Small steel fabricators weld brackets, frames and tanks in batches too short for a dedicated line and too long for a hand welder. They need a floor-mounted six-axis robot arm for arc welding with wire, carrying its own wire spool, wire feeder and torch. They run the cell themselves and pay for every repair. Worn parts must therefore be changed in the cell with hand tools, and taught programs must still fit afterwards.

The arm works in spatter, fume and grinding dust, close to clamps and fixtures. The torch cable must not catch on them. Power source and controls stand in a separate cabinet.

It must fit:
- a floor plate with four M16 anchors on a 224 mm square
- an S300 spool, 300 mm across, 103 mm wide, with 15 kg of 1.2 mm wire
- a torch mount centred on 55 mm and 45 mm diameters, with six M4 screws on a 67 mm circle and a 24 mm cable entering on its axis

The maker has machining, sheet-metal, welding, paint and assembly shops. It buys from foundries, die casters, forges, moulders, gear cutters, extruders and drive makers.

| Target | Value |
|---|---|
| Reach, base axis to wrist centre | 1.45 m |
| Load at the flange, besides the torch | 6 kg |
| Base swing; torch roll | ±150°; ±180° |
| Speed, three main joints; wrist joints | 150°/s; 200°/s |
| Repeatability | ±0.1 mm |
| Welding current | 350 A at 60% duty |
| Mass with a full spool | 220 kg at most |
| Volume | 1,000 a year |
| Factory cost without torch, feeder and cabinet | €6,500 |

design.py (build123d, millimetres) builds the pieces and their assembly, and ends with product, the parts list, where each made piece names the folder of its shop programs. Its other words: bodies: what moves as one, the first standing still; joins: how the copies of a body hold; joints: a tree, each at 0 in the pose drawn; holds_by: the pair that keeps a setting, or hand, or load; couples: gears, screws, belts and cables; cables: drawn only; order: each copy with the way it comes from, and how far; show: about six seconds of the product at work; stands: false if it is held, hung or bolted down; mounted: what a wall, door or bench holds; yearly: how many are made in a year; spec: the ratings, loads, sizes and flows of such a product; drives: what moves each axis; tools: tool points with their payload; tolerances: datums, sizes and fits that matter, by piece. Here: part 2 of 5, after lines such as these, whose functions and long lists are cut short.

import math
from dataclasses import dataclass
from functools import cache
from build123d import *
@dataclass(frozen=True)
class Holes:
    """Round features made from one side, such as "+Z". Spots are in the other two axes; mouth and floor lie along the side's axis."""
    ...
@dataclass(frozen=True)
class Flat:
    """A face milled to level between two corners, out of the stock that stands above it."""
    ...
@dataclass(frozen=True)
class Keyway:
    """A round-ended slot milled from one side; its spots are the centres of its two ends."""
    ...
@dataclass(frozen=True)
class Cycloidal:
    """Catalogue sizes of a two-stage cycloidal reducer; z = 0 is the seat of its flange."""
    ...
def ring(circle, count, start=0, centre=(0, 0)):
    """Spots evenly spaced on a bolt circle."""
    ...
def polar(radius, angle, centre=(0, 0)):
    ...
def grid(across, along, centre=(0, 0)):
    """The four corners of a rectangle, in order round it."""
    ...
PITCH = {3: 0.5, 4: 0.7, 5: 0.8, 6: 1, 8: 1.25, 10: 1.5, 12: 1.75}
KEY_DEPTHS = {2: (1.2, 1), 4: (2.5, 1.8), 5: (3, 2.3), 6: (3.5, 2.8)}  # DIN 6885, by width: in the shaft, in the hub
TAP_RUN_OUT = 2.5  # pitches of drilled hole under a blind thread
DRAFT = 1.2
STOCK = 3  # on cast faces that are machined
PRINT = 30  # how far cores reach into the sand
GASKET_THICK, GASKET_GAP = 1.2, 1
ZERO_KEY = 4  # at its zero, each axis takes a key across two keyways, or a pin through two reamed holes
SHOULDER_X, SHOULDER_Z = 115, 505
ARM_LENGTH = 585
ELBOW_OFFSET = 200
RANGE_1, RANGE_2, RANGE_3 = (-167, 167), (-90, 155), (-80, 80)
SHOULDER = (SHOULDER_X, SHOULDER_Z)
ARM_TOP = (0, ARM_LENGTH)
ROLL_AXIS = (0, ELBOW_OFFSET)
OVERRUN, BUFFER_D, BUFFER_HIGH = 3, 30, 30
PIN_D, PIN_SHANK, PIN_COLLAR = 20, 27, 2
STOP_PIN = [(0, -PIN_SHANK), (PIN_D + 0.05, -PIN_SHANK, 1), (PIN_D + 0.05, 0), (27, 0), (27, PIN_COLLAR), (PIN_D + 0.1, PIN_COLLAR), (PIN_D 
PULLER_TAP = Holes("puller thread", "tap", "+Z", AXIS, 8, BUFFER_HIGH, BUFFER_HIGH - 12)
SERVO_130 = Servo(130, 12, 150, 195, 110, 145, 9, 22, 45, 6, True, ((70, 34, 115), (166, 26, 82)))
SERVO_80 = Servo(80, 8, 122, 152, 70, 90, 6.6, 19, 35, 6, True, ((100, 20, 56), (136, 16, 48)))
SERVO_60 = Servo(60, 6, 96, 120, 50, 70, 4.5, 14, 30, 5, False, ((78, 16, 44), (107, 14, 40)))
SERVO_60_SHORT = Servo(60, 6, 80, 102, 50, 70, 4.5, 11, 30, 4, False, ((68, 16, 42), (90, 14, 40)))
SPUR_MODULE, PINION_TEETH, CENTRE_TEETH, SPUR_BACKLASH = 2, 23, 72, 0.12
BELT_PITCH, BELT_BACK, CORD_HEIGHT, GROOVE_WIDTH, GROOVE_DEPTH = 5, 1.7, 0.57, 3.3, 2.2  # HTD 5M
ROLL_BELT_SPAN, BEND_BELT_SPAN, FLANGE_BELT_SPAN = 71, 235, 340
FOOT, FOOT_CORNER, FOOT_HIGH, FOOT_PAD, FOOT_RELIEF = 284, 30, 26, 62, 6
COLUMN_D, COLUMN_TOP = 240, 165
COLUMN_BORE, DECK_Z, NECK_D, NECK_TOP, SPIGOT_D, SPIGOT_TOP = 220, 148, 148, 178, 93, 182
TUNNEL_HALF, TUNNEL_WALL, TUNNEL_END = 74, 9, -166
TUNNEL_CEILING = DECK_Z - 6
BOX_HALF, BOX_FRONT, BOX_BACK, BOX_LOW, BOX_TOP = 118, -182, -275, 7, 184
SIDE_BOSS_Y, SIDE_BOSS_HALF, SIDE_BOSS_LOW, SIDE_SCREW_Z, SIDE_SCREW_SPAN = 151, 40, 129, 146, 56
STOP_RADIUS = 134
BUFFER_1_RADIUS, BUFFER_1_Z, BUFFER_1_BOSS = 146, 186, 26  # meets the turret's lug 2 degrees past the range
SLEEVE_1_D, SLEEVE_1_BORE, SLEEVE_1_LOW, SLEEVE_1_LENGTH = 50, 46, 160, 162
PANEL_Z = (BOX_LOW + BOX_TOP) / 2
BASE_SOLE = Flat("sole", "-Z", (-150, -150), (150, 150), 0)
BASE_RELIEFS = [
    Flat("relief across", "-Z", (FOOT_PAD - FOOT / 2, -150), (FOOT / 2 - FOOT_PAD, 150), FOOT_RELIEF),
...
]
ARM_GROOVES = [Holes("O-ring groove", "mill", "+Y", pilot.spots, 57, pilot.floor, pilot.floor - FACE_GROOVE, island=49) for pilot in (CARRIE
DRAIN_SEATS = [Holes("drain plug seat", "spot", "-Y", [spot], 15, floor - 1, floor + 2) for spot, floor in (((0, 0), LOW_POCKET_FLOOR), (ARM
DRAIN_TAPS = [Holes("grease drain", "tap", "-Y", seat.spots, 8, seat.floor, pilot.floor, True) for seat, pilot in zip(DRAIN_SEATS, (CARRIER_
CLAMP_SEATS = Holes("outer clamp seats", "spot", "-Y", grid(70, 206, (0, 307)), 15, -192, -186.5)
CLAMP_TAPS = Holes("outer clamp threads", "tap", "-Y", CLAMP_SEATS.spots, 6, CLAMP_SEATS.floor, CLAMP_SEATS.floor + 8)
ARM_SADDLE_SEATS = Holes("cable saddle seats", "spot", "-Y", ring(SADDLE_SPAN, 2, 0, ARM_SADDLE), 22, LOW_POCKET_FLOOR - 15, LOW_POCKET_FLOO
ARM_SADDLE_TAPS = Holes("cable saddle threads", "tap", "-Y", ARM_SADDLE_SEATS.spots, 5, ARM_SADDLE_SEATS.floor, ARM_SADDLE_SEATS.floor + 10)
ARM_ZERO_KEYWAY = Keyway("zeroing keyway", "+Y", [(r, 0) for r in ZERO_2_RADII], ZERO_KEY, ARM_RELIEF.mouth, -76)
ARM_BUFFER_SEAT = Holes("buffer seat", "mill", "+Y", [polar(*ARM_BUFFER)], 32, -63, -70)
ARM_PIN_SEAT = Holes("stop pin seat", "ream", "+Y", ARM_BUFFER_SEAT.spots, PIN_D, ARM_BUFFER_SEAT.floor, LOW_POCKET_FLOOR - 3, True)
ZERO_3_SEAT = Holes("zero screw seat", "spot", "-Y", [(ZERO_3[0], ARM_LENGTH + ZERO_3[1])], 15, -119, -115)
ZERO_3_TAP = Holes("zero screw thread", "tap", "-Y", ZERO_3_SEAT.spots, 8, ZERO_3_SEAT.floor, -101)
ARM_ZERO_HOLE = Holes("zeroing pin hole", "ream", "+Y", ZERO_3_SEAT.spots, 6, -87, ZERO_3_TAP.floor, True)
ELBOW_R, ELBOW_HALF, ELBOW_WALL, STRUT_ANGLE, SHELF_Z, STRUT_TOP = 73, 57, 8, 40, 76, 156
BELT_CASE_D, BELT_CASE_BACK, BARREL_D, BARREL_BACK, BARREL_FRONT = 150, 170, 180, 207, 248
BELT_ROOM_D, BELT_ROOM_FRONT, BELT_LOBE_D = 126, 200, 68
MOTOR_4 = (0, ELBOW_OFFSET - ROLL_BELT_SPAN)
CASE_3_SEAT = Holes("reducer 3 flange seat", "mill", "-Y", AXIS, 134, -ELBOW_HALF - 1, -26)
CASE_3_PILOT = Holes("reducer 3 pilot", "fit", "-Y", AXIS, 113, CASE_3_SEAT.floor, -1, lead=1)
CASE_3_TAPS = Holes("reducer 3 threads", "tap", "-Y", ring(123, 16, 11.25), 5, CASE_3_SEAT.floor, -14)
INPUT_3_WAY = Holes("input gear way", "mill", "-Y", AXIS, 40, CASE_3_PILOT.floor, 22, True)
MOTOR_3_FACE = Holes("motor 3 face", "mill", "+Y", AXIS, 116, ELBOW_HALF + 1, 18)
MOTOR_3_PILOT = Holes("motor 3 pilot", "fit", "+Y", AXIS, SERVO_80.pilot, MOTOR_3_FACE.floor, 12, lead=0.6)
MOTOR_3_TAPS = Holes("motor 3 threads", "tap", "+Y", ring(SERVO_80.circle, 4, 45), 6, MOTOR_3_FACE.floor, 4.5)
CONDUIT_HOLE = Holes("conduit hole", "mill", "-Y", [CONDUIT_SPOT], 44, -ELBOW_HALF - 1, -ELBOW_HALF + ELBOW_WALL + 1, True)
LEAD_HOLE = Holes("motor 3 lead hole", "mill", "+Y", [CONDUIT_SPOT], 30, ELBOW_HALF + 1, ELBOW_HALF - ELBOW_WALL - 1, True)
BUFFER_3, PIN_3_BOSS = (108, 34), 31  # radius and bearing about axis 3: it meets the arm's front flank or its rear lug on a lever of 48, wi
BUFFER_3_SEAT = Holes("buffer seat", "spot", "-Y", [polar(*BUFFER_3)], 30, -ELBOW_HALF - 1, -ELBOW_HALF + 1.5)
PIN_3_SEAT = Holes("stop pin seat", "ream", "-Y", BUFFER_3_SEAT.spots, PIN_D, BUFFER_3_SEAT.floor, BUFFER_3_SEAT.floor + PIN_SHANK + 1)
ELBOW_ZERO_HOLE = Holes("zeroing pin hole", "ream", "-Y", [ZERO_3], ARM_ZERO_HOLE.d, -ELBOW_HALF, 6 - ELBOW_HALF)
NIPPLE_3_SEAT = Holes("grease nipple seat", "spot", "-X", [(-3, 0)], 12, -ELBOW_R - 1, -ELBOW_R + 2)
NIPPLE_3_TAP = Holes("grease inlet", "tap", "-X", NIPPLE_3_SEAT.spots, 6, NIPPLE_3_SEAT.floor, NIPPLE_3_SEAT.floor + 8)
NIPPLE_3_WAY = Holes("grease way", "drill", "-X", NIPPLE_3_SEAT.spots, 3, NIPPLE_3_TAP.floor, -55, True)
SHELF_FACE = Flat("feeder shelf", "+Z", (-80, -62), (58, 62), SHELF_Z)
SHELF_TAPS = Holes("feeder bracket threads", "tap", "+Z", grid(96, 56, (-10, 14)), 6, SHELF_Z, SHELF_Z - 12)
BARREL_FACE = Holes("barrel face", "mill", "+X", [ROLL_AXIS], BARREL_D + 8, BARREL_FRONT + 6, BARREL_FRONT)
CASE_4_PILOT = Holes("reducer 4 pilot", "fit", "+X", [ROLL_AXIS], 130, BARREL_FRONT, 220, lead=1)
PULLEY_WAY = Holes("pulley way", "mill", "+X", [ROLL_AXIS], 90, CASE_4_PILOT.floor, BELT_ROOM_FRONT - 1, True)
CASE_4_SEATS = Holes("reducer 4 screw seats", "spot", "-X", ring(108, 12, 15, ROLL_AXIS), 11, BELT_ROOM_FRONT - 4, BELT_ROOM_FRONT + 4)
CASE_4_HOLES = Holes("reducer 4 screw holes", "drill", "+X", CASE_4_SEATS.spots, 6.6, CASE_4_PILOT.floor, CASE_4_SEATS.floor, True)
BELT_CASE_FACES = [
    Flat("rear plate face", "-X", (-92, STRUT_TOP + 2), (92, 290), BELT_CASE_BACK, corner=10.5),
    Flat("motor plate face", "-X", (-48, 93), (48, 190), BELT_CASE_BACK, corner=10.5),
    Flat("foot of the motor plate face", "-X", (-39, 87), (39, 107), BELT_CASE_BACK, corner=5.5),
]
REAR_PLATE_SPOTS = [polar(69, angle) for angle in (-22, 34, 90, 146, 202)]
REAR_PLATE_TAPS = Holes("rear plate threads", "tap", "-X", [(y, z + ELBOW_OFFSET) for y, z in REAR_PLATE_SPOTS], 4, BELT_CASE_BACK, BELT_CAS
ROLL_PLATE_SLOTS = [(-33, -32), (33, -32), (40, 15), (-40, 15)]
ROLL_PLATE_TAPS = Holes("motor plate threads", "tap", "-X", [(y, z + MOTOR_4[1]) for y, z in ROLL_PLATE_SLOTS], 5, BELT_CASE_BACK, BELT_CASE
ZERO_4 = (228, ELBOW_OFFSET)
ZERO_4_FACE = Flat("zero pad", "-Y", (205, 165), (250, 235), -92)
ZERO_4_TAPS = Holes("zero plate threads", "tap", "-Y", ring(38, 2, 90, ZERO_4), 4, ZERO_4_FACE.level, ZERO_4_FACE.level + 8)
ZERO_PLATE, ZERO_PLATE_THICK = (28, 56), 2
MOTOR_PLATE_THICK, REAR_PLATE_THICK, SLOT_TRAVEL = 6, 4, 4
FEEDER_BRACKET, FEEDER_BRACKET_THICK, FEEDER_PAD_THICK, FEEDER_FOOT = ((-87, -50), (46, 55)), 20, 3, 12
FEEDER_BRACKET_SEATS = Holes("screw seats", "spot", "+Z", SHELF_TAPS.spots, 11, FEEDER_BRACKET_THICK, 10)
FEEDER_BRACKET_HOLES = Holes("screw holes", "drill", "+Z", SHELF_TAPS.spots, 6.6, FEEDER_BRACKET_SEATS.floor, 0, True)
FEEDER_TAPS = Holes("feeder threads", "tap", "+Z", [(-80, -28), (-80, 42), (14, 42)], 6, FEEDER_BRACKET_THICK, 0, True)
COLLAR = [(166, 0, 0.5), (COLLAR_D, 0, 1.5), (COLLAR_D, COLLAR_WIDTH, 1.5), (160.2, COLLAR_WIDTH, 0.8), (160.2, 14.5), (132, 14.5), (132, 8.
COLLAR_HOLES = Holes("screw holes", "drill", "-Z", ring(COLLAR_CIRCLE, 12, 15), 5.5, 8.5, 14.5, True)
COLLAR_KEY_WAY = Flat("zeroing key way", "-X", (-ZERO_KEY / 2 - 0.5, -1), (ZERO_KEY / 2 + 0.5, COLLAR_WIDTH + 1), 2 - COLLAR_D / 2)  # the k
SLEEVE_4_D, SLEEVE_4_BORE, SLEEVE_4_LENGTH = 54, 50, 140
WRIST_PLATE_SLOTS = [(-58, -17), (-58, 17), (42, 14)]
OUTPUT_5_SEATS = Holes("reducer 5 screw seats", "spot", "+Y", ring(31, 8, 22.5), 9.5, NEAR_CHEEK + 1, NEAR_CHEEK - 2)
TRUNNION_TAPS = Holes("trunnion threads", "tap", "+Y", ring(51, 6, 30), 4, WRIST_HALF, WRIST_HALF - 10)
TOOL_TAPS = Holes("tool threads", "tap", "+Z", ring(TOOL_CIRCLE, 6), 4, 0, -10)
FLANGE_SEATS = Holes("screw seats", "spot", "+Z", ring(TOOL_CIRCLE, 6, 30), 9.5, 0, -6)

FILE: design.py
# ---- Axis 6 transmission
CROSS_SEAT_D, MITRE_SEAT_D, JOURNAL_D = 20.985, 5.99, 8.005  # N7, g6, k5
TRUNNION = [(37, -3), (41.98, -3, 0.4), (41.98, 0), (60.01, 0, 0.5), (60.01, 13), (64, 13), (64, 16, 0.5), (30, 16), (30, 30, 0.5), (CROSS_SEAT_D, 30, 0.3), (CROSS_SEAT_D, 25), (18.5, 25), (18.5, 14), (CROSS_SEAT_D, 14), (CROSS_SEAT_D, 4, 0.3), (37, 4)]
TRUNNION_HOLES = Holes("screw holes", "drill", "+Z", TRUNNION_TAPS.spots, 4.5, 16, 0, True)
CROSS_SHAFT_Y, CROSS_BEARINGS_Y, PULLEY_Y = 41, (53, 69), 75
CROSS_SHAFT = [(0, 0), (MITRE_SEAT_D, 0, 0.3), (MITRE_SEAT_D, 10), (14.5, 10), (14.5, 12), (12.005, 12), (12.005, 33.5), (10.99, 34), (10.99, 47, 0.4), (0, 47)]
MITRE_KEY, ROLL_KEY = 2, 4
MITRE_KEYWAY = Keyway("gear keyway", "+X", [(0, 2), (0, 8)], MITRE_KEY, 3, 3 - KEY_DEPTHS[MITRE_KEY][0])
PULLEY_KEYWAY = Keyway("pulley keyway", "+X", [(0, 37.5), (0, 43.5)], SERVO_60_SHORT.key, 5.5, 5.5 - KEY_DEPTHS[SERVO_60_SHORT.key][0])
LAYSHAFT_X, LAY_BEARINGS_X, SPUR_X, SPUR_WIDTH = 9, (26, 96), 103, 7
LAYSHAFT = [(0, 0), (MITRE_SEAT_D, 0, 0.3), (MITRE_SEAT_D, 10), (JOURNAL_D, 10, 0.3), (JOURNAL_D, 92), (10.4, 92), (10.4, 93.2), (12, 94), (22, 94), (22, 101), (0, 101)]
SPACER = [(13.4, 0), (15.9, 0, 0.3), (15.9, 65, 0.3), (13.4, 65)]
HOLLOW_SHAFT_6, HOLLOW_SHAFT_4 = 35, 64
WRIST_GEAR_BORE = HOLLOW_SHAFT_6 - 0.05
WRIST_GEAR = [(WRIST_GEAR_BORE, 0, 0.3), (46, 0), (46, SPUR_WIDTH - 0.5), (WRIST_GEAR_BORE, SPUR_WIDTH - 0.5, 0.3)]
MITRE_BLANK = [(6, 9.6), (15.6, 9.6), (18.4, 8.2), (25.4, 11.3), (21, 13.5), (16, 13.5), (16, 19), (6, 19)]  # from the cone's apex
MITRE_SCREW_Z = 16.2

# ---- Reducers
CARRIER_1_TAPS = Holes("output threads", "tap", "-Z", CARRIER_1_SEATS.spots, 10, 0, 20)
PILOT_1, CENTRE_WHEEL_Z, CENTRE_WHEEL_WIDTH = round(CASE_1_PILOT.d), 95, 16
REDUCER_2 = Cycloidal(round(CASE_2_PILOT.d), 183, 20, ring(168, 16, 11.25), 9, CARRIER_2_PILOT.d, Holes("output threads", "tap", "+Z", CARRIER_2_SPOTS, 10, 46, 26), Holes("dowel hole", "ream", "+Z", [CARRIER_2_DOWEL], DOWEL_2_HEAD, 46, 34), SERVO_130, CASE_2_SEAT.floor - RING_FAR)
REDUCER_3 = Cycloidal(CASE_3_PILOT.d, 133, 16, CASE_3_TAPS.spots, 5.5, CARRIER_3_PILOT.d, Holes("output threads", "tap", "+Z", CARRIER_3_SPOTS, 8, 42, 26), Holes("dowel hole", "ream", "+Z", [CARRIER_3_DOWEL], DOWEL_3_HEAD, 42, 32), SERVO_80, CASE_3_SEAT.floor - MOTOR_3_FACE.floor)
CASE_4_TAPS = Holes("case threads", "tap", "-Z", ring(108, 12, 15), 6, 0, 12)
OUTPUT_5_TAPS = Holes("output threads", "tap", "-Z", OUTPUT_5_SEATS.spots, 5, -16, -5, True)
OUTPUT_6_TAPS = Holes("output threads", "tap", "+Z", FLANGE_SEATS.spots, 5, 23, 12, True)
MITRE_TAP = Holes("set screw thread", "tap", "-X", [(0, MITRE_SCREW_Z)], 3, -8, -2.5, True)
NECK_TAP = Holes("neck screw thread", "tap", "+Y", [(0, 158)], 5, 23, 9, True)
O_RING_CORD, O_RING_GROOVE = 2, (1.5, 2.8)
PILOT_PLAY = 0.04  # pilots are h7, drawn at their smallest

# ---- Torch, from the tool flange
TORCH_BASE = [(55, 0), (90, 0, 1), (90, 7), (86, 8), (86, 10), (90, 11), (90, 20, 4), (26, 20), (26, 3.5), (55, 3.5)]
TORCH_BODY = [(6, 20), (66, 20), (66, 38, 3), (36, 38), (34, 52), (28, 54), (28, 62), (38, 62, 1), (38, 112), (41, 113), (41, 134, 3), (27, 134), (27, 146), (37, 146, 1), (37, 168, 1), (19, 168), (19, 148), (6, 148)]
TORCH_SEATS = Holes("screw seats", "spot", "+Z", TOOL_TAPS.spots, 9, 40, 12)
NECK_TUBE, NECK_START, NECK_KNEE, NECK_ANGLE, NECK_RUN, NOZZLE_LENGTH, STICK_OUT = 19, 148, 196, 22, 100, 48, 4


# ======== Modelling helpers
def way_of(side):
    return 1 if side[0] == "+" else -1


def point(side, spot, level):
    """A spot at a level along the side's axis, as x, y, z."""
    place = list(spot)
    place.insert("XYZ".index(side[1]), level)
    return tuple(place)


def at(side, spot, level, turn=0):
    """The place of a piece whose z points to that side."""
    return Plane(point(side, spot, level), (0, 1, 0) if side[1] == "X" else (1, 0, 0), point(side, (0, 0), way_of(side))).location * Rot(0, 0, turn)


def over(holes, rise=0):
    """Places of screws whose heads bear a rise above the mouths of these holes."""
    return [at(holes.side, spot, holes.mouth + way_of(holes.side) * rise) for spot in holes.spots]


def sunk(seats):
    """Places of what stands on the floors of these seats."""
    return [at(seats.side, spot, seats.floor) for spot in seats.spots]


def outline(plane, corners):
    """A sketch through corners (u, v), each rounded by its third number."""
    with BuildSketch(plane) as sketch:
        points = [c[:2] for c in corners]
        turning = sum(a[0] * b[1] - a[1] * b[0] for a, b in zip(points, points[1:] + points[:1]))
        Polygon(*(points if turning > 0 else points[::-1]), align=None)
        for corner in corners:
            if len(corner) > 2 and corner[2]:
                fillet(sketch.vertices().sort_by_distance((*corner[:2], 0))[0], corner[2])
    return sketch.sketch


def oblong(low, high, radius=0):
    return [(low[0], low[1], radius), (high[0], low[1], radius), (high[0], high[1], radius), (low[0], high[1], radius)]


def disc(plane, spots, d):
    with BuildSketch(plane) as sketch:
        with Locations(*spots):
            Circle(d / 2)
    return sketch.sketch


def chamfered(profile):
    """Radius and height of each point of a turned profile (diameter, height, chamfer)."""
    plain, points = [Vector(p[0] / 2, p[1]) for p in profile], []
    for k, (here, given) in enumerate(zip(plain, profile)):
        beside = (plain[k - 1], plain[(k + 1) % len(plain)])
        points += [here + (other - here).normalized() * given[2] for other in beside] if len(given) > 2 else [here]
    return [(p.X, p.Y) for p in points]


def turn(profile, place=Location(), mode=Mode.ADD):
    """Revolves a turned profile about the z of a place."""
    revolve(outline(Plane(place * Plane.XZ.location), chamfered(profile)), Axis.Z.located(place), mode=mode)


def turn_cast(profile, place=Location(), mode=Mode.ADD):
    """Revolves a cast profile (diameter, height, blend radius)."""
    revolve(outline(Plane(place * Plane.XZ.location), [(p[0] / 2, *p[1:]) for p in profile]), Axis.Z.located(place), mode=mode)


def rods(side, spots, d, start, end, mode=Mode.ADD):
    with Locations(*[at(side, spot, (start + end) / 2) for spot in spots]):
        Cylinder(d / 2, abs(end - start), mode=mode)


def block(low, high, mode=Mode.ADD):
    with Locations(low):
        Box(*(b - a for a, b in zip(low, high)), align=Align.MIN, mode=mode)


def drawn(sketch, near, far, edge=0):
    """A sketch on the parting plane XZ, drawn out with draft to y = near and y = far, with its outer edges rounded."""
    with BuildPart() as part:
        for level in (near, far):
            if level:
                extrude(sketch, -level, taper=DRAFT)
        if edge:
            fillet([e for e in part.edges() if any(level and abs(e.center().Y - level) < 0.01 for level in (near, far))], edge)
    return part.part


def rounded(sketch, amount, edge):
    """A sketch extruded, with the edges of both ends rounded."""
    with BuildPart() as part:
        extrude(sketch, amount)
        levels = part.edges().group_by(Axis((0, 0, 0), sketch.face().normal_at()))
        fillet(levels[0] + levels[-1], edge)
    return part.part


def hole_profile(holes):
    """The section of one hole, from its mouth at 0 downward."""
    depth, d, lead = abs(holes.mouth - holes.floor), holes.d, holes.lead
    if holes.island:
        return [(holes.island - 2 * lead, 0), (d, 0), (d, -depth), (holes.island, -depth), (holes.island, -lead)]
    mouth = [(0, 0), (d + 2 * lead, 0), (d, -lead)] if lead else [(0, 0), (d, 0)]
    if holes.how in ("tap", "ream") and not holes.through:
        core, beyond = pilot_hole(holes)
        return [*mouth, (d, -depth), (core, -depth), (core, -depth - beyond), (0, -depth - beyond - core / 2 * math.tan(math.radians(20)))]
    return [*mouth, (d, -depth), (0, -depth)]


def pilot_hole(holes):
    """The drill that goes before a tap or reamer, and how much deeper it goes."""
    return (holes.d - PITCH[holes.d], TAP_RUN_OUT * PITCH[holes.d]) if holes.how == "tap" else (holes.d - 0.2, 1)


def cored(holes):
    """The diameter to which a bore is cast."""
    return round(holes.d) - 2 * STOCK


def level_plane(side, level):
    return {"X": Plane.YZ, "Y": Plane.XZ, "Z": Plane.XY}[side[1]].offset(-level if side[1] == "Y" else level)


def keyway_floor(keyway):
    start, end = map(Vector, keyway.spots)
    with BuildSketch(level_plane(keyway.side, keyway.floor)) as sketch:
        with Locations((start + end) / 2):
            SlotCenterToCenter((end - start).length, keyway.d, math.degrees(math.atan2(end.Y - start.Y, end.X - start.X)))
    return sketch.sketch


def cut(*features):
    """Takes holes, seats, keyways and milled faces out of the piece being built."""
    tools = []
    for feature in features:
        outward = point(feature.side, (0, 0), way_of(feature.side))
        if isinstance(feature, Flat):
            face = outline(level_plane(feature.side, feature.level), oblong(feature.low, feature.high, feature.corner))
            tools += extrude(face, feature.stock + 0.5, outward, mode=Mode.PRIVATE).solids()
        elif isinstance(feature, Keyway):
            tools += extrude(keyway_floor(feature), abs(feature.mouth - feature.floor) + 0.5, outward, mode=Mode.PRIVATE).solids()
        else:
            tool = turned(hole_profile(feature)).solid()
            tools += [place * tool for place in over(feature)]
    if tools:
        add(tools, mode=Mode.SUBTRACT)


def turned(profile, *features):
    """A turned piece with its holes and flats."""
    with BuildPart() as part:
        turn(profile)
        cut(*features)
    return part.part


def tooth_half_angle(radius, module, teeth, backlash):
    """Half the angle that a 20 degree involute tooth takes up at a radius."""
    base, involute = module * teeth / 2 * math.cos(math.radians(20)), lambda a: math.tan(a) - a
    return math.degrees((math.pi / 2 - backlash / module) / teeth + involute(math.radians(20)) - involute(math.acos(min(base / radius, 1))))


def hob(level, width, module, teeth, backlash):
    """Cuts the gaps of a spur gear that has a tooth on +x."""
    radii = [module * (teeth / 2 + k) for k in (-1.25, -0.7, -0.35, 0, 0.5, 1.15)]
    flank = [(r, 180 / teeth - tooth_half_angle(r, module, teeth, backlash)) for r in radii]
    with BuildSketch() as gap:
        with BuildLine():
            left, right = ([polar(r, way * half) for r, half in flank] for way in (1, -1))
            Spline(*left)
            Line(left[-1], right[-1])
            Spline(*right[::-1])
            Line(right[0], left[0])
        make_face()
    with BuildSketch(Plane.XY.offset(level)) as gaps:
        with PolarLocations(0, teeth, 180 / teeth):
            add(gap.sketch)
    extrude(gaps.sketch, width, (0, 0, 1), mode=Mode.SUBTRACT)


def keyway_top(shaft, key):
    """From the axis to the floor of a hub's DIN 6885 keyway."""
    return shaft / 2 + KEY_DEPTHS[key][1]


def broach(shaft, key, start, end):
    """Cuts a hub's keyway, on +x."""
    block((0, -key / 2, start), (keyway_top(shaft, key), key / 2, end), Mode.SUBTRACT)


def fitted_key(shaft, key, start, end):
    """Adds the key that a bought shaft comes with, on +x."""
    block((shaft / 2 - KEY_DEPTHS[key][0], 0.01 - key / 2, start), (keyway_top(shaft, key) - 0.3, key / 2 - 0.01, end))


def frame_gasket(size, corner, window, spots, hole):
    with BuildPart() as part:
        with BuildSketch():
            RectangleRounded(*size, corner)
            RectangleRounded(*window, 6, mode=Mode.SUBTRACT)
            with Locations(*spots):
                Circle(hole / 2, mode=Mode.SUBTRACT)
        extrude(amount=GASKET_THICK)
    return part.part


# ======== Base
def base_foot():
    with BuildPart() as part:
        half, middle = FOOT / 2, FOOT / 2 * (1 + math.tan(math.radians(DRAFT)))
        extrude(outline(Plane.XY.offset(-10), [(middle, 0), (half, half, FOOT_CORNER), (-half, half, FOOT_CORNER), (-middle, 0)]), 50)
        add(drawn(outline(Plane.XZ, oblong((-FOOT, -5.5), (FOOT, FOOT_HIGH))), 0, 150), mode=Mode.INTERSECT)
        fillet([e for e in part.faces().sort_by(Axis.Z)[-1].edges() if e.center().Y > 1], 4)
        mirror(about=Plane.XZ)
    return part.part


def cable_tunnel():
    """The tunnel behind the column, with the flange that takes the connector box."""
    with BuildPart() as part:
        add(drawn(outline(Plane.XZ, oblong((BOX_FRONT + 1, BOX_LOW + 11), (-60, COLUMN_TOP - 2), 10)), 0, TUNNEL_HALF, 8))
        add(drawn(outline(Plane.XZ, oblong((BOX_FRONT - 5.5, BOX_LOW), (TUNNEL_END, BOX_TOP + 2), 5)), 0, BOX_HALF, 2))
        fillet(part.edges(Select.NEW).filter_by_position(Axis.Y, 1, BOX_HALF), 5)
        mirror(about=Plane.XZ)
    return part.part


@cache
def base_casting():
    with BuildPart() as part:
        turn_cast([(0, 10), (COLUMN_D + 22, 10), (COLUMN_D + 22, 21), (COLUMN_D, 28, 6), (COLUMN_D, COLUMN_TOP, 3), (NECK_D, COLUMN_TOP + 3, 3), (NECK_D, SPIGOT_TOP + 2), (0, SPIGOT_TOP + 6)])
        add(drawn(outline(Plane.XZ, oblong((-SIDE_BOSS_HALF - 3, SIDE_BOSS_LOW - 3), (SIDE_BOSS_HALF + 3, COLUMN_TOP - 1), 7)), -SIDE_BOSS_Y - STOCK, SIDE_BOSS_Y + STOCK))
        fillet(part.edges(Select.NEW), 4)
        add(cable_tunnel())
        fillet(part.edges(Select.NEW).filter_by_position(Axis.Z, 40, DECK_Z), 4)
        add(drawn(outline(Plane.XZ, oblong((TUNNEL_END - 6, DECK_Z + 4), (19 - BUFFER_1_RADIUS, BUFFER_1_Z + 2), 4)), -BUFFER_1_BOSS, BUFFER_1_BOSS, 3))
        add(base_foot())
    return part.part


@cache
def base_core():
    """Column and cable tunnel"""
    with BuildPart() as part:
        bore = cored(BASE_CABLE_WAY)
        turn_cast([(0, -PRINT - 10), (COLUMN_BORE, -PRINT), (COLUMN_BORE, DECK_Z, 14), (bore, DECK_Z, 3), (bore, SPIGOT_TOP + PRINT), (0, SPIGOT_TOP + PRINT + 3)])
        add(drawn(outline(Plane.XZ, oblong((BOX_FRONT - PRINT - 10, FOOT_HIGH), (-40, TUNNEL_CEILING), 12)), TUNNEL_WALL - TUNNEL_HALF, TUNNEL_HALF - TUNNEL_WALL, 8))
    return part.part


def make_base():
    with BuildPart() as part:
        add(base_casting())
        add(base_core(), mode=Mode.SUBTRACT)
        cut(
            BASE_SOLE, *BASE_RELIEFS, SOLE_COVER_SEAT, SOLE_COVER_TAPS, FLOOR_DOWELS, CARRIER_1_SEATS,
            BASE_CROWN, BASE_SEAT, BASE_GROOVE, SLEEVE_1_SEAT, BASE_CABLE_WAY, CARRIER_1_HOLES, ANCHOR_SEATS, ANCHOR_HOLES, BUFFER_1_SEAT, PIN_1_SEAT,
            BOX_FACE, BOX_TAPS, EARTH_TAP, *SIDE_FACES, *SIDE_TAPS, ZERO_1_DOWELS,
        )
    return part.part


@cache
def box_casting():
    back, front = BOX_ENDS
    return drawn(outline(Plane.XZ, oblong((back - 5, BOX_LOW), (front + 5, BOX_TOP))), -BOX_HALF, BOX_HALF, BOX_EDGE)


@cache
def box_core():
    """The room between the two flanges, and the windows in them"""
    (back, front), half = BOX_ENDS, BOX_HALF - BOX_WALL
    with BuildPart() as part:
        add(rounded(outline(Plane.XZ.offset(-half), oblong((back + BOX_FLANGE, BOX_LOW + BOX_WALL + 1), (front - BOX_FLANGE, BOX_TOP - BOX_WALL - 1), 4)), 2 * half, 3.5))
        for window, end, way in ((BOX_WINDOW, back, -1), (BOX_THROAT, front, 1)):
            with BuildSketch(Plane.YZ.offset(end + way * PRINT)):
                with Locations((0, PANEL_Z)):
                    RectangleRounded(*window, 6)
            extrude(amount=-way * (PRINT + BOX_FLANGE + 1))
    return part.part


def make_connector_box():
    with BuildPart() as part:
        add(box_casting())
        add(box_core(), mode=Mode.SUBTRACT)
        cut(*BOX_END_FACES, BOX_HOLES, BOX_SEATS, PANEL_TAPS)
    return part.part


def make_box_gasket():
    return frame_gasket((PANEL_WIDE, PANEL_HIGH), 7, BOX_THROAT, grid(*BOX_SCREWS), 6)


def make_plate_gasket():
    return frame_gasket((PANEL_WIDE, PANEL_HIGH), 7, BOX_WINDOW, PANEL_SCREWS, 6)


def make_battery_gasket():
    return frame_gasket(HATCH_SIZE, 5, HATCH_WINDOW, grid(*HATCH_SCREWS), 4.5)


def connector_plate_blank():
    with BuildSketch() as sketch:
        with Locations((0, PANEL_Z)):
            RectangleRounded(PANEL_WIDE, PANEL_HIGH, 7)
        with Locations(*PLUG_SPOTS):
            RectangleRounded(*PLUG_CUT_OUT, 2, mode=Mode.SUBTRACT)
        with Locations(HATCH):
            RectangleRounded(*HATCH_WINDOW, 3, mode=Mode.SUBTRACT)
        for spots, d in ((PANEL_TAPS.spots, 5.8), ([WELD_SOCKET], 24.4), ([GAS_UNION], 12.4)):
            with Locations(*spots):
                Circle(d / 2, mode=Mode.SUBTRACT)
    return sketch.sketch


def make_connector_plate():
    with BuildPart() as part:
        extrude(connector_plate_blank(), PANEL_THICK)
        cut(PLUG_TAPS, HATCH_TAPS)
    return part.part


def sole_cover_blank():
    with BuildSketch() as sketch:
        Circle(SOLE_COVER_SEAT.d / 2 - 0.5)
        with Locations(*SOLE_COVER_TAPS.spots):
            Circle(5.8 / 2, mode=Mode.SUBTRACT)
    return sketch.sketch


def make_sole_cover():
    with BuildPart() as part:
        extrude(sole_cover_blank(), SHEET_THICK)
        cut(SOLE_NUTS)
    return part.part


def make_battery_cover():
    with BuildPart() as part:
        with BuildSketch():
            RectangleRounded(*HATCH_SIZE, 5)
            with GridLocations(*HATCH_SCREWS, 2, 2):
                Circle(4.5 / 2, mode=Mode.SUBTRACT)
            with GridLocations(*BOARD_SCREWS, 2, 2):
                Circle(4.2 / 2, mode=Mode.SUBTRACT)  # for M3 self-clinching standoffs
        extrude(amount=HATCH_THICK)
    return part.part


def make_battery_board():
    with BuildPart() as part:
        with BuildSketch():
            Rectangle(*BOARD_SIZE)
            with GridLocations(*BOARD_SCREWS, 2, 2):
                Circle(3.2 / 2, mode=Mode.SUBTRACT)
            with Locations(*CELL_HOLDER_HOLES):
                Circle(2.65 / 2, mode=Mode.SUBTRACT)
        extrude(amount=BOARD_THICK)
    return part.part


def axis_1_zero_blank():
    with BuildSketch() as sketch:
        add(outline(Plane.XY, INDEX_PLATE))
        with Locations((0, max(corner[1] for corner in INDEX_PLATE))):
            Rectangle(ZERO_KEY, 2 * INDEX_SLOT, mode=Mode.SUBTRACT)
        with Locations(*ring(SIDE_SCREW_SPAN, 2)):
            Circle(9 / 2, mode=Mode.SUBTRACT)
    return sketch.sketch


def make_axis_1_zero_plate():
    with BuildPart() as part:
        extrude(axis_1_zero_blank(), INDEX_THICK)
        cut(INDEX_DOWELS)
    return part.part


def sleeve_profile(d, bore, length):
    """A cable sleeve, 0.08 tight in its seat."""
    return [(bore, 0, 0.6), (d + 0.08, 0, 0.6), (d + 0.08, length, 0.6), (bore, length, 0.6)]


def make_axis_1_sleeve():
    with BuildPart() as part:
        turn(sleeve_profile(SLEEVE_1_D, SLEEVE_1_BORE, SLEEVE_1_LENGTH))
    return part.part


def make_stop_pin():
    with BuildPart() as part:
        turn(STOP_PIN)
        cut(PULLER_TAP)
    return part.part


# ======== Turret
def tangent(centre, radius, to, hand):
    """Where a line from a point touches a circle; hand 1 is counter-clockwise of the point."""
    run, rise = to[0] - centre[0], to[1] - centre[1]
    return polar(radius, math.degrees(math.atan2(rise, run) + hand * math.acos(radius / math.hypot(run, rise))), centre)


def motor_pad():
    with BuildPart() as part:
        with BuildSketch(Plane.XY.offset(MOTOR_PAD_LOW - 10)):
            with Locations(MOTOR_1):
                RectangleRounded(MOTOR_PAD, MOTOR_PAD, 12, rotation=MOTOR_1_BEARING)
        extrude(amount=100)
        add(drawn(outline(Plane.XZ, oblong((-250, MOTOR_PAD_LOW - 1), (100, PAD_TOP + 5))), -150, 150), mode=Mode.INTERSECT)
    return part.part


def turret_web(corners, near):
    """A web of the upright, flush with the far side of the ring."""
    with BuildPart() as part:
        add(drawn(outline(Plane.XZ, corners), near, 0, 6))
        add(drawn(outline(Plane.XZ, corners), 0, RING_FAR - 1))
    return part.part


def turret_upright():
    """The front rib and the post, which swell into the shoulder ring."""
    with BuildPart() as part:
        add(turret_web(RIB, RIB_NEAR))
        add(turret_web(POST, POST_NEAR))
        fillet([e for e in part.edges(Select.NEW) if e.center().Y < RIB_NEAR + 1 and e.center().X > 80 and PAD_TOP < e.center().Z < 440], 8)
        add(drawn(disc(Plane.XZ, [SHOULDER], RING_D), RING_NEAR - STOCK, RING_FAR - 1))
        fillet(part.edges(Select.NEW).filter_by_position(Axis.Y, RING_NEAR, RING_FAR - 2), 5)
    return part.part


def stop_lug(centre, radius, bearing):
    """The outline of a lug whose face is square to the way of a buffer, and clockwise of it"""
    face, root, tip = BUFFER_D / 2, radius - 33, radius + 12
    corners = [(root, face, 6), (tip, face, 6), (tip, face + 17, 20), (radius - 8, face + 51, 6), (root, face + 51, 6)]
    return outline(Plane.XZ, [(*polar(aside, bearing - 90, polar(out, bearing, centre)), blend) for out, aside, blend in corners])


@cache
def turret_casting():
    with BuildPart() as part:
        turn_cast([(0, DRUM_LOW - 12), (DRUM_D, DRUM_LOW - STOCK), (DRUM_D, DRUM_TOP, 5), (0, PAD_TOP - 0.5)])
        add(motor_pad())
        fillet(part.edges(Select.NEW), 5)
        add(turret_upright())
        fillet(part.edges(Select.NEW), 6)
        gusset = [(0, 300), (88, 300), (88, 322, 10), (2, 428), (0, 428)]
        loft([outline(Plane((x, 0, 0), (way * math.tan(math.radians(DRAFT)), 1, 0), (1, -way * math.tan(math.radians(DRAFT)), 0)), gusset) for x, way in ((48, 1), (68, -1))])
        add(drawn(disc(Plane.XZ, [SHOULDER], MOTOR_2_FACE.d - 6), 0, RING_FAR + STOCK))
        seat, pilot = cored(CASE_2_SEAT), cored(CASE_2_PILOT)
        recess = [(0, 70), (seat, 70), (seat - 2, STOCK - CASE_2_SEAT.floor, 3), (pilot, STOCK - CASE_2_SEAT.floor, 3), (pilot - 2, STOCK - CASE_2_PILOT.floor, 3), (0, STOCK - CASE_2_PILOT.floor)]
        turn_cast(recess, at("-Y", SHOULDER, 0), Mode.SUBTRACT)
        add(drawn(stop_lug(SHOULDER, ARM_BUFFER[0], ARM_BUFFER[1] - RANGE_2[1] - OVERRUN), POST_NEAR + 1, 0, 3))
        pocket = [(40, 332, 8), (90, 332, 8), (92, 400, 7), (75, 400, 7), (74, 368, 8), (40, 366, 8)]
        add(drawn(outline(Plane.XZ, pocket), 0, 46, 5).moved(Pos(0, POST_NEAR - 1, 0)), mode=Mode.SUBTRACT)
        pad = [(-42.5, 285.5, 6), (-13.5, 285.5, 3), (-11.5, 270.5, 9), (11.5, 270.5, 9), (13.5, 285.5, 3), (42.5, 285.5, 6), (42.5, PAD_TOP + 5.5, 6), (-42.5, PAD_TOP + 5.5, 6)]
        add(drawn(outline(Plane.XZ, pad), SIDE_PAD_Y, 76, 2))
        add(drawn(outline(Plane.XZ, oblong((-36, 202), (36, 232), 7)), SIDE_PAD_Y, 0, 2))
        turn_cast([(0, 193), (28, 194), (28, 238, 9), (0, 240)], Pos(STOP_RADIUS, 0, 0))
        add(drawn(outline(Plane.XZ, oblong((112, 195), (STOP_RADIUS - 6, 242), 6)), -20, 20, 4))
    return part.part


@cache
def turret_core():
    """The room of reducer 1 and its spur stage"""
    with BuildPart() as part:
        seat, pilot, way = map(cored, (CASE_1_SEAT, CASE_1_PILOT, TURRET_CABLE_WAY))
        ledge, top = CASE_1_SEAT.floor - STOCK, PAD_TOP + PRINT
        turn_cast([(0, DRUM_LOW - PRINT - 12), (seat, DRUM_LOW - PRINT), (seat, ledge, 3), (pilot, ledge, 3), (pilot, GEAR_ROOM_LOW, 3), (GEAR_ROOM_D, GEAR_ROOM_LOW, 6), (GEAR_ROOM_D, GEAR_ROOM_TOP, 6), (way, GEAR_ROOM_TOP, 3), (way, top), (0, top + 3)])
        hole = cored(PINION_WAY)
        turn_cast([(0, 267), (58, 267, 3), (58, GEAR_ROOM_TOP - 0.5), (hole, GEAR_ROOM_TOP - 0.5), (hole, top), (0, top + 3)], Pos(*MOTOR_1))
    return part.part


def make_turret():
    with BuildPart() as part:
        add(turret_casting())
        add(turret_core(), mode=Mode.SUBTRACT)
        cut(TURRET_RIM, CASE_1_SEAT, CASE_1_PILOT, CASE_1_TAPS, CENTRE_BEARING_SEAT, SLEEVE_SEAL_SEAT, TURRET_CABLE_WAY)
        face = outline(Plane(at("+Z", (0, 0), PAD_TOP, MOTOR_1_BEARING)), oblong(MOTOR_1_FACE.low, MOTOR_1_FACE.high, MOTOR_1_FACE.corner))
        extrude(face, MOTOR_1_FACE.stock, mode=Mode.SUBTRACT)
        cut(
            MOTOR_1_PILOT, PINION_WAY, MOTOR_1_TAPS, BRACKET_FACE, BRACKET_TAPS,
            RING_FACE, CASE_2_SEAT, CASE_2_PILOT, CASE_2_TAPS, INPUT_2_WAY, BUFFER_2_SEAT, PIN_2_SEAT, SPARE_TAPS, NIPPLE_1_SEAT, NIPPLE_1_TAP, ZERO_1_GROOVE, ZERO_1_TAPS, TURRET_ZERO_KEYWAY,
            MOTOR_2_FACE, MOTOR_2_PILOT, MOTOR_2_TAPS, DRAIN_1_SEAT, DRAIN_1_TAP, NIPPLE_2_SEAT, NIPPLE_2_TAP, NIPPLE_2_WAY,
        )
    return part.part


def make_turret_ring():
    with BuildPart() as part:
        turn(BAND)
        cut(BAND_SEATS, BAND_HOLES, BAND_GROOVE, SUMP_SEAT, SUMP_TAP, SUMP_WAY)
    return part.part

def make_axis_1_pinion():
    with BuildPart() as part:
        turn(PINION)
        hob(0, PINION_WIDTH, SPUR_MODULE, PINION_TEETH, SPUR_BACKLASH)
        broach(SERVO_130.shaft, SERVO_130.key, 0, PINION_LENGTH)
    return part.part


# ======== Reel
def bracket_upright():
    """Corners of the bracket's upright leg, from the end of its bend."""
    start, hub = BRACKET_BEND + BRACKET_THICK, SHOULDER_Z - PAD_TOP
    return [(BRACKET_HALF, start), (BRACKET_HALF, 60, 20), (SHOULDER_X + BRACKET_HEAD, hub - 30, 40), (SHOULDER_X + BRACKET_HEAD, hub + BRACKET_HEAD, 45), (SHOULDER_X - 36, hub + BRACKET_HEAD, 45), (-BRACKET_HALF, 80, 40), (-BRACKET_HALF, start)]


def make_reel_bracket():
    with BuildPart() as part:
        outer = BRACKET_BEND + BRACKET_THICK
        extrude(outline(Plane.XY, [(-BRACKET_HALF, BRACKET_Y + outer), (BRACKET_HALF, BRACKET_Y + outer), (BRACKET_HALF, BRACKET_TOE, 5), (-BRACKET_HALF, BRACKET_TOE, 5)]), BRACKET_THICK)
        section = outline(Plane.XZ.offset(-BRACKET_Y - outer), oblong((-BRACKET_HALF, 0), (BRACKET_HALF, BRACKET_THICK)))
        revolve(section, Axis((0, BRACKET_Y + outer, outer), (-1, 0, 0)), 90)
        extrude(outline(Plane.XZ.offset(-BRACKET_Y), bracket_upright()), -BRACKET_THICK)
        rods("+Z", BRACKET_TAPS.spots, 9, 0, BRACKET_THICK, Mode.SUBTRACT)
        cut(SPINDLE_TAPS, BRACKET_SADDLE_TAPS)
    return part.part


def case_outline(level, radius):
    """The round of the reel case, with the square corner where the wire leaves."""
    with BuildSketch(Plane.XY.offset(level)) as sketch:
        with BuildLine():
            ends = [polar(radius, OUTLET_ANGLE + way * 45) for way in (1, -1)]
            ThreePointArc(ends[0], polar(radius, OUTLET_ANGLE + 180), ends[1])
            FilletPolyline(ends[1], polar(radius * math.sqrt(2), OUTLET_ANGLE), ends[0], radius=radius - CASE_R + 14)
        make_face()
    return sketch.sketch


def case_form(inset, skirt=0):
    """The back half of the reel case, rim at z = 0, drawn in by inset and lengthened by skirt."""
    with BuildPart() as part:
        extrude(case_outline(-skirt, CASE_R - inset + skirt * math.tan(math.radians(CASE_DRAFT))), CASE_DEEP - inset + skirt, taper=CASE_DRAFT)
        fillet(part.edges().group_by(Axis.Z)[-1], 8 - inset)
    return part.part


def lid_form(inset, skirt=0):
    """The lid, with the step that laps over the back half."""
    lean = 2 * math.tan(math.radians(CASE_DRAFT))
    with BuildPart() as step:
        extrude(case_outline(-skirt, CASE_R + CASE_WALL + LID_GAP - inset + skirt * lean / 2), LID_LAP + LID_GAP + CASE_WALL - inset + skirt, taper=CASE_DRAFT)
        if not inset:
            fillet(step.edges().group_by(Axis.Z)[-1], 2)
    with BuildPart() as part:
        extrude(case_outline(0, CASE_R + 1 - inset), OUTLET_DEEP - inset, taper=CASE_DRAFT)
        fillet(part.edges().group_by(Axis.Z)[-1], 6 - inset)
        drum = 2 * (CASE_R + 0.6 - inset)
        turn_cast([(0, 0), (drum, 0), (drum - lean * (LID_DEEP - inset), LID_DEEP - inset, 10 - inset), (0, LID_DEEP - inset)])
        add(step.part)
    return part.part


def lid_screw_places():
    """On the lid's step, square to its wall."""
    radius = CASE_R + CASE_WALL + LID_GAP - LID_LAP / 2 * math.tan(math.radians(CASE_DRAFT))
    return [Rot(0, 0, angle) * Pos(radius, 0, LID_LAP / 2) * Rot(0, 90 - CASE_DRAFT, 0) for angle in LID_SCREW_ANGLES]


CASE_FROM_LID = Pos(0, 0, LID_LAP) * Rot(0, 0, OUTLET_ANGLE) * Rot(180, 0, 0) * Rot(0, 0, -OUTLET_ANGLE)
OUTLET_HIGH, OUTLET_ALONG = 27, 135  # over the middle third of the winding, on its tangent
OUTLET = Rot(0, 0, OUTLET_ANGLE - 45) * Pos(CASE_R + 1 - OUTLET_HIGH * math.tan(math.radians(CASE_DRAFT)), OUTLET_ALONG, OUTLET_HIGH) * Rot(0, 90 - CASE_DRAFT, 0)


def make_reel_case():
    with BuildPart() as part:
        add(case_form(0))
        add(case_form(CASE_WALL), mode=Mode.SUBTRACT)
        cut(CASE_HOLES)
        with Locations(*[CASE_FROM_LID * place for place in lid_screw_places()]):
            Cylinder(LID_SCREW_CORE / 2, 16, mode=Mode.SUBTRACT)
    return part.part


def make_reel_lid():
    with BuildPart() as part:
        add(lid_form(0))
        add(lid_form(CASE_WALL), mode=Mode.SUBTRACT)
        Hole(LID_HOLE / 2)
        with Locations(*lid_screw_places()):
            Cylinder(LID_SCREW_HOLE / 2, 10, mode=Mode.SUBTRACT)
        with Locations(OUTLET):
            Cylinder(OUTLET_HOLE / 2, 10, mode=Mode.SUBTRACT)
    return part.part


def make_reel_spindle():
    with BuildPart() as part:
        turn(SPINDLE)
        cut(SPINDLE_HOLES, SPINDLE_TAP, STUB_FLAT)
    return part.part


def washer(bore, d, thick):
    with BuildPart() as part:
        with BuildSketch():
            Circle(d / 2)
            Circle(bore / 2, mode=Mode.SUBTRACT)
        extrude(amount=thick)
    return part.part


def make_reel_cap():
    with BuildPart() as part:
        add(washer(STUB_D + 0.6, 80, REEL_CAP_THICK))
        block((STUB_FLAT.level + 0.3, -STUB_D / 2, 0), (STUB_D, STUB_D / 2, REEL_CAP_THICK))
    return part.part


# ======== Lower arm
def arm_outline():
    """The arm seen along its axes: two round heads and the waist between them."""
    waist = [(half, z) for half, z, _ in ARM_WAIST]
    low, top = RING_D / 2, ARM_HEAD_R
    front = [tangent((0, 0), low, waist[0], -1), *waist, tangent(ARM_TOP, top, waist[-1], 1)]
    back = [(-x, z) for x, z in front]
    with BuildSketch(Plane.XZ) as sketch:
        with BuildLine():
            Polyline(*front)
            ThreePointArc(front[-1], (0, ARM_LENGTH + top), back[-1])
            Polyline(*back[::-1])
            ThreePointArc(back[0], (0, -low), front[0])
        make_face()
        for _, z, blend in ARM_WAIST:
            fillet(sketch.vertices().filter_by_position(Axis.Y, z - 0.1, z + 0.1), blend)
    return sketch.sketch


def arm_flank(curve, beyond, lean):
    """All that lies between a bowed face of the arm and y = beyond; the face leans for draft."""
    with BuildPart() as part:
        corners = [*curve, (beyond, curve[-1][1]), (beyond, curve[0][1])]
        extrude(outline(Plane.YZ.rotated((0, 0, lean)), corners), 150, both=True)
    return part.part


def arm_lug(low, high, reach):
    with BuildPart() as part:
        extrude(outline(Plane.YZ, oblong(low, high, 6)), reach, taper=DRAFT)
        fillet(part.edges().group_by(Axis.X)[-1 if reach > 0 else 0], 3)
    return part.part


def arm_half(way):
    """The front (1) or back (-1) of the arm, up to the parting plane."""
    keep = Keep.TOP if way > 0 else Keep.BOTTOM
    with BuildPart() as part:
        extrude(arm_outline(), 220)
        split(bisect_by=Plane.YZ.offset(-15 * way), keep=keep)
        add(arm_flank(ARM_OUTER, -300, way * DRAFT), mode=Mode.SUBTRACT)
        add(arm_flank(ARM_INNER, 50, -way * DRAFT), mode=Mode.SUBTRACT)
        for facing, radius in ((-1, ARM_EDGE), (1, 5)):
            flank = {e for face in part.faces() if facing * face.normal_at().Y > 0.85 for e in face.edges()}
            rim = {e for face in part.faces() if abs(face.normal_at().Y) < 0.01 for e in face.edges()}
            fillet(ShapeList(e for e in flank & rim if way * e.center().X > -14).sort_by(Axis.Z), radius)
        split(bisect_by=Plane.YZ, keep=keep)
    return part.part


@cache
def arm_casting():
    with BuildPart() as part:
        add(arm_half(1))
        add(arm_half(-1))
        zero_x, zero_z = ZERO_3_SEAT.spots[0]
        add(arm_lug((-119, zero_z - 16), (-87, zero_z + 16), zero_x + 13))
        fillet(part.edges(Select.NEW), 4)
        add(arm_lug((-90, ARM_LENGTH + 44), (-65, ARM_LENGTH + 81), -59))  # the rear stop of axis 3
        rear_stop = extrude(stop_lug((0, 0), BUFFER_2[0], BUFFER_2[1] + RANGE_2[0] - OVERRUN), 120, mode=Mode.PRIVATE)
        add(rear_stop & arm_lug((-95, 0), (-68, 200), -150))
    return part.part


def keyhole(floor, centre, radius, slot_end):
    """A round pocket that runs out in a slot toward the waist."""
    with BuildSketch(Plane.XZ.offset(-floor)) as sketch:
        with Locations((0, centre)):
            Circle(radius)
        with Locations((0, (centre + slot_end) / 2)):
            SlotCenterToCenter(abs(slot_end - centre), 2 * SLOT_R, 90)
        throat = centre + math.copysign(math.sqrt(radius**2 - SLOT_R**2), slot_end - centre)
        fillet(sketch.vertices().filter_by_position(Axis.Y, throat - 0.1, throat + 0.1), 70)
    return sketch.sketch


@cache
def arm_core():
    """The hollow between the two keyhole pockets, and the room of reducer 2."""
    with BuildPart() as part:
        inner = ARM_WAIST[1][0] - ARM_WALL
        add(rounded(outline(Plane.YZ.offset(-inner), ARM_HOLLOW), 2 * inner, 5))
        rods("-Y", CLAMP_SEATS.spots, 26, -200, CLAMP_SEATS.floor + 16, Mode.SUBTRACT)
        add(rounded(keyhole(LOW_POCKET_FLOOR, 0, LOW_POCKET_R, LOW_SLOT_END), 110, 4))
        add(rounded(keyhole(TOP_POCKET_FLOOR, ARM_LENGTH, TOP_POCKET_R, TOP_SLOT_END), 134, 4))
        rods("-Y", ARM_SADDLE_SEATS.spots, 16, -100, ARM_SADDLE_SEATS.floor - STOCK, Mode.SUBTRACT)
        (relief, ledge), (room, floor) = ((cored(h), h.floor + STOCK) for h in (ARM_RELIEF, ARM_CASE_ROOM))
        turn_cast([(0, 10 - PRINT), (relief, -PRINT), (relief, ledge, 3), (room, ledge, 3), (room, floor, 3), (0, floor)], at("+Y", (0, 0), 0))
    return part.part


def make_lower_arm():
    with BuildPart() as part:
        add(arm_casting())
        add(arm_core(), mode=Mode.SUBTRACT)
        cut(
            ARM_RELIEF, ARM_CASE_ROOM, CARRIER_2_PILOT, CARRIER_2_HOLES, ARM_TOP_FACE, CARRIER_3_PILOT, CARRIER_3_HOLES, *ARM_GROOVES, *ARM_DOWELS, ARM_ZERO_KEYWAY, ARM_ZERO_HOLE, ARM_BUFFER_SEAT, ARM_PIN_SEAT,
            CARRIER_2_SEATS, CARRIER_3_SEATS, *DRAIN_SEATS, *DRAIN_TAPS, CLAMP_SEATS, CLAMP_TAPS, ARM_SADDLE_SEATS, ARM_SADDLE_TAPS, ZERO_3_SEAT, ZERO_3_TAP,
        )
    return part.part


# ======== Elbow
def strut_z(x, inset=0):
    """Height of the strut's sloping front, which touches the axis 3 barrel."""
    return x * math.tan(math.radians(STRUT_ANGLE)) - (ELBOW_R - inset) / math.cos(math.radians(STRUT_ANGLE))


@cache
def elbow_casting():
    with BuildPart() as part:
        nose, shelf = BARREL_FRONT - 4, SHELF_Z + 4
        side = [(-ELBOW_R, strut_z(-ELBOW_R), ELBOW_R), (nose, strut_z(nose), 8), (nose, STRUT_TOP, 6), (BELT_CASE_BACK - 8, STRUT_TOP, 12), (62, shelf, 20), (-ELBOW_R, shelf, 6)]
        add(drawn(outline(Plane.XZ, side), -ELBOW_HALF, ELBOW_HALF, 3))
        barrel = [(0, BELT_CASE_BACK - 6), (BELT_CASE_D, BELT_CASE_BACK - 2), (BELT_CASE_D, BARREL_BACK - 1, 4), (BARREL_D, BARREL_BACK, 5), (BARREL_D, BARREL_FRONT + STOCK), (0, BARREL_FRONT + 9)]
        turn_cast(barrel, at("+X", ROLL_AXIS, 0))
        add(drawn(outline(Plane.XZ, oblong((ZERO_4[0] - 18, ZERO_4[1] - 32), (ZERO_4[0] + 18, ZERO_4[1] + 32), 5)), ZERO_4_FACE.level - STOCK, 0))
        fillet(part.edges(Select.NEW), 2)
        seat, pilot, motor = map(cored, (CASE_3_SEAT, CASE_3_PILOT, MOTOR_3_FACE))
        ledge, floor, motor_floor = STOCK - CASE_3_SEAT.floor, STOCK - CASE_3_PILOT.floor, STOCK + MOTOR_3_FACE.floor
        turn_cast([(0, 60), (seat, 60), (seat - 2, ledge, 3), (pilot, ledge, 3), (pilot - 2, floor, 3), (0, floor)], at("-Y", (0, 0), 0), Mode.SUBTRACT)
        turn_cast([(0, 60), (motor, 60), (motor - 3, motor_floor, 3), (0, motor_floor)], at("+Y", (0, 0), 0), Mode.SUBTRACT)
    return part.part


@cache
def elbow_core():
    """The open channel of the strut, the belt room and the seat of reducer 4"""
    with BuildPart() as part:
        back, inner = BELT_CASE_BACK - STOCK, ELBOW_HALF - ELBOW_WALL
        channel = [(54, 205, 8), (54, SHELF_Z - 2, 8), (94, SHELF_Z - 2, 8), (94, strut_z(94, ELBOW_WALL), 8), (back, strut_z(back, ELBOW_WALL), 8), (back, 205, 8)]
        add(drawn(outline(Plane.XZ, channel), -inner, inner, 2))
        turn_cast([(0, 0), (PIN_3_BOSS + 2, 0), (PIN_3_BOSS, PIN_SHANK + 12, 5), (0, PIN_SHANK + 12)], at("+Y", BUFFER_3_SEAT.spots[0], -ELBOW_HALF), Mode.SUBTRACT)
        way, pilot = cored(PULLEY_WAY), cored(CASE_4_PILOT)
        ledge, end = CASE_4_PILOT.floor + STOCK, BARREL_FRONT + PRINT
        turn_cast([(0, back - PRINT - 6), (BELT_ROOM_D, back - PRINT), (BELT_ROOM_D, BELT_ROOM_FRONT, 3), (way, BELT_ROOM_FRONT, 3), (way, ledge, 3), (pilot, ledge, 3), (pilot, end), (0, end + 6)], at("+X", ROLL_AXIS, 0))
        half = BELT_LOBE_D / 2
        extrude(outline(Plane.YZ.offset(back - 10), oblong((-half, MOTOR_4[1] - half + 2), (half, ELBOW_OFFSET), 18)), BELT_ROOM_FRONT + 8 - back)
    return part.part


def make_elbow_housing():
    with BuildPart() as part:
        add(elbow_casting())
        add(elbow_core(), mode=Mode.SUBTRACT)
        cut(
            CASE_3_SEAT, CASE_3_PILOT, CASE_3_TAPS, INPUT_3_WAY, CONDUIT_HOLE, BUFFER_3_SEAT, PIN_3_SEAT, ELBOW_ZERO_HOLE, ZERO_4_FACE, ZERO_4_TAPS,
            MOTOR_3_FACE, MOTOR_3_PILOT, MOTOR_3_TAPS, LEAD_HOLE, SHELF_FACE, SHELF_TAPS,
            BARREL_FACE, CASE_4_PILOT, PULLEY_WAY, CASE_4_HOLES,
            *BELT_CASE_FACES, CASE_4_SEATS, REAR_PLATE_TAPS, ROLL_PLATE_TAPS, NIPPLE_3_SEAT, NIPPLE_3_TAP, NIPPLE_3_WAY,
        )
    return part.part


SMALL_MOTOR_TAPS = Holes("motor threads", "tap", "+Z", ring(SERVO_60.circle, 4, 45), 4, MOTOR_PLATE_THICK, 0, True)


def motor_plate_blank(corners, slots, slot_width, slot_angle):
    """A plate for a 60-frame motor, slotted to tension its belt."""
    with BuildSketch() as sketch:
        add(outline(Plane.XY, corners))
        Circle(SERVO_60.pilot / 2 + 0.2, mode=Mode.SUBTRACT)
        with Locations(*slots):
            SlotCenterToCenter(SLOT_TRAVEL, slot_width, slot_angle, mode=Mode.SUBTRACT)
    return sketch.sketch


def roll_plate_blank():
    return motor_plate_blank([(-47, -14, 6), (-40.8, -31, 6), (-36, -41.5, 5), (36, -41.5, 5), (40.8, -31, 6), (47, -14, 6), (47, 32, 3), (-47, 32, 3)], ROLL_PLATE_SLOTS, 5.5, 90)


def wrist_plate_blank():
    return motor_plate_blank([(-67, -25, 4), (-34, -25, 3), (-30, -30, 3), (30, -30, 5), (33, -8, 5), (52, 6, 4), (52, 22, 4), (30, 30, 5), (-67, 30, 4)], WRIST_PLATE_SLOTS, 4.5, 0)


def make_roll_motor_plate():
    with BuildPart() as part:
        extrude(roll_plate_blank(), MOTOR_PLATE_THICK)
        cut(SMALL_MOTOR_TAPS)
    return part.part


def make_wrist_motor_plate():
    with BuildPart() as part:
        extrude(wrist_plate_blank(), MOTOR_PLATE_THICK)
        cut(SMALL_MOTOR_TAPS)
    return part.part


def make_rear_plate():
    with BuildPart() as part:
        with BuildSketch():
            Circle(BELT_CASE_D / 2)
            with Locations((0, 34 - ROLL_BELT_SPAN)):
                Rectangle(BELT_CASE_D, BELT_CASE_D, align=(Align.CENTER, Align.MAX), mode=Mode.SUBTRACT)
            Circle(SLEEVE_4_D / 2 + 1, mode=Mode.SUBTRACT)
            with Locations(*REAR_PLATE_SPOTS):
                Circle(4.5 / 2, mode=Mode.SUBTRACT)
        extrude(amount=REAR_PLATE_THICK)
    return part.part


def make_axis_4_zero_plate():
    with BuildPart() as part:
        with BuildSketch():
            RectangleRounded(*ZERO_PLATE, 2)
            with Locations(*[(x - ZERO_4[0], z - ZERO_4[1]) for x, z in ZERO_4_TAPS.spots]):
                Circle(4.5 / 2, mode=Mode.SUBTRACT)
            with Locations((ZERO_PLATE[0] / 2, 0)):
                SlotOverall(44, ZERO_KEY, mode=Mode.SUBTRACT)  # takes the zeroing key
        extrude(amount=ZERO_PLATE_THICK)
    return part.part


def make_feeder_bracket():
    with BuildPart() as part:
        extrude(outline(Plane.XY, oblong(*FEEDER_BRACKET)), FEEDER_BRACKET_THICK)
        cut(FEEDER_BRACKET_SEATS, FEEDER_BRACKET_HOLES, FEEDER_TAPS)
    return part.part


def make_feeder_insulator():
    with BuildPart() as part:
        extrude(outline(Plane.XY, oblong(*FEEDER_BRACKET, 3)), FEEDER_PAD_THICK)
        with Locations(*FEEDER_TAPS.spots):
            Hole(8.5 / 2)  # the insulating bushes reach down into these
    return part.part


def make_collar():
    with BuildPart() as part:
        turn(COLLAR)
        cut(COLLAR_HOLES, COLLAR_KEY_WAY)
    return part.part


def make_axis_4_sleeve():
    with BuildPart() as part:
        turn(sleeve_profile(SLEEVE_4_D, SLEEVE_4_BORE, SLEEVE_4_LENGTH))
    return part.part


def pulley_radius(teeth):
    """Over the tips of the teeth."""
    return teeth * BELT_PITCH / math.tau - CORD_HEIGHT
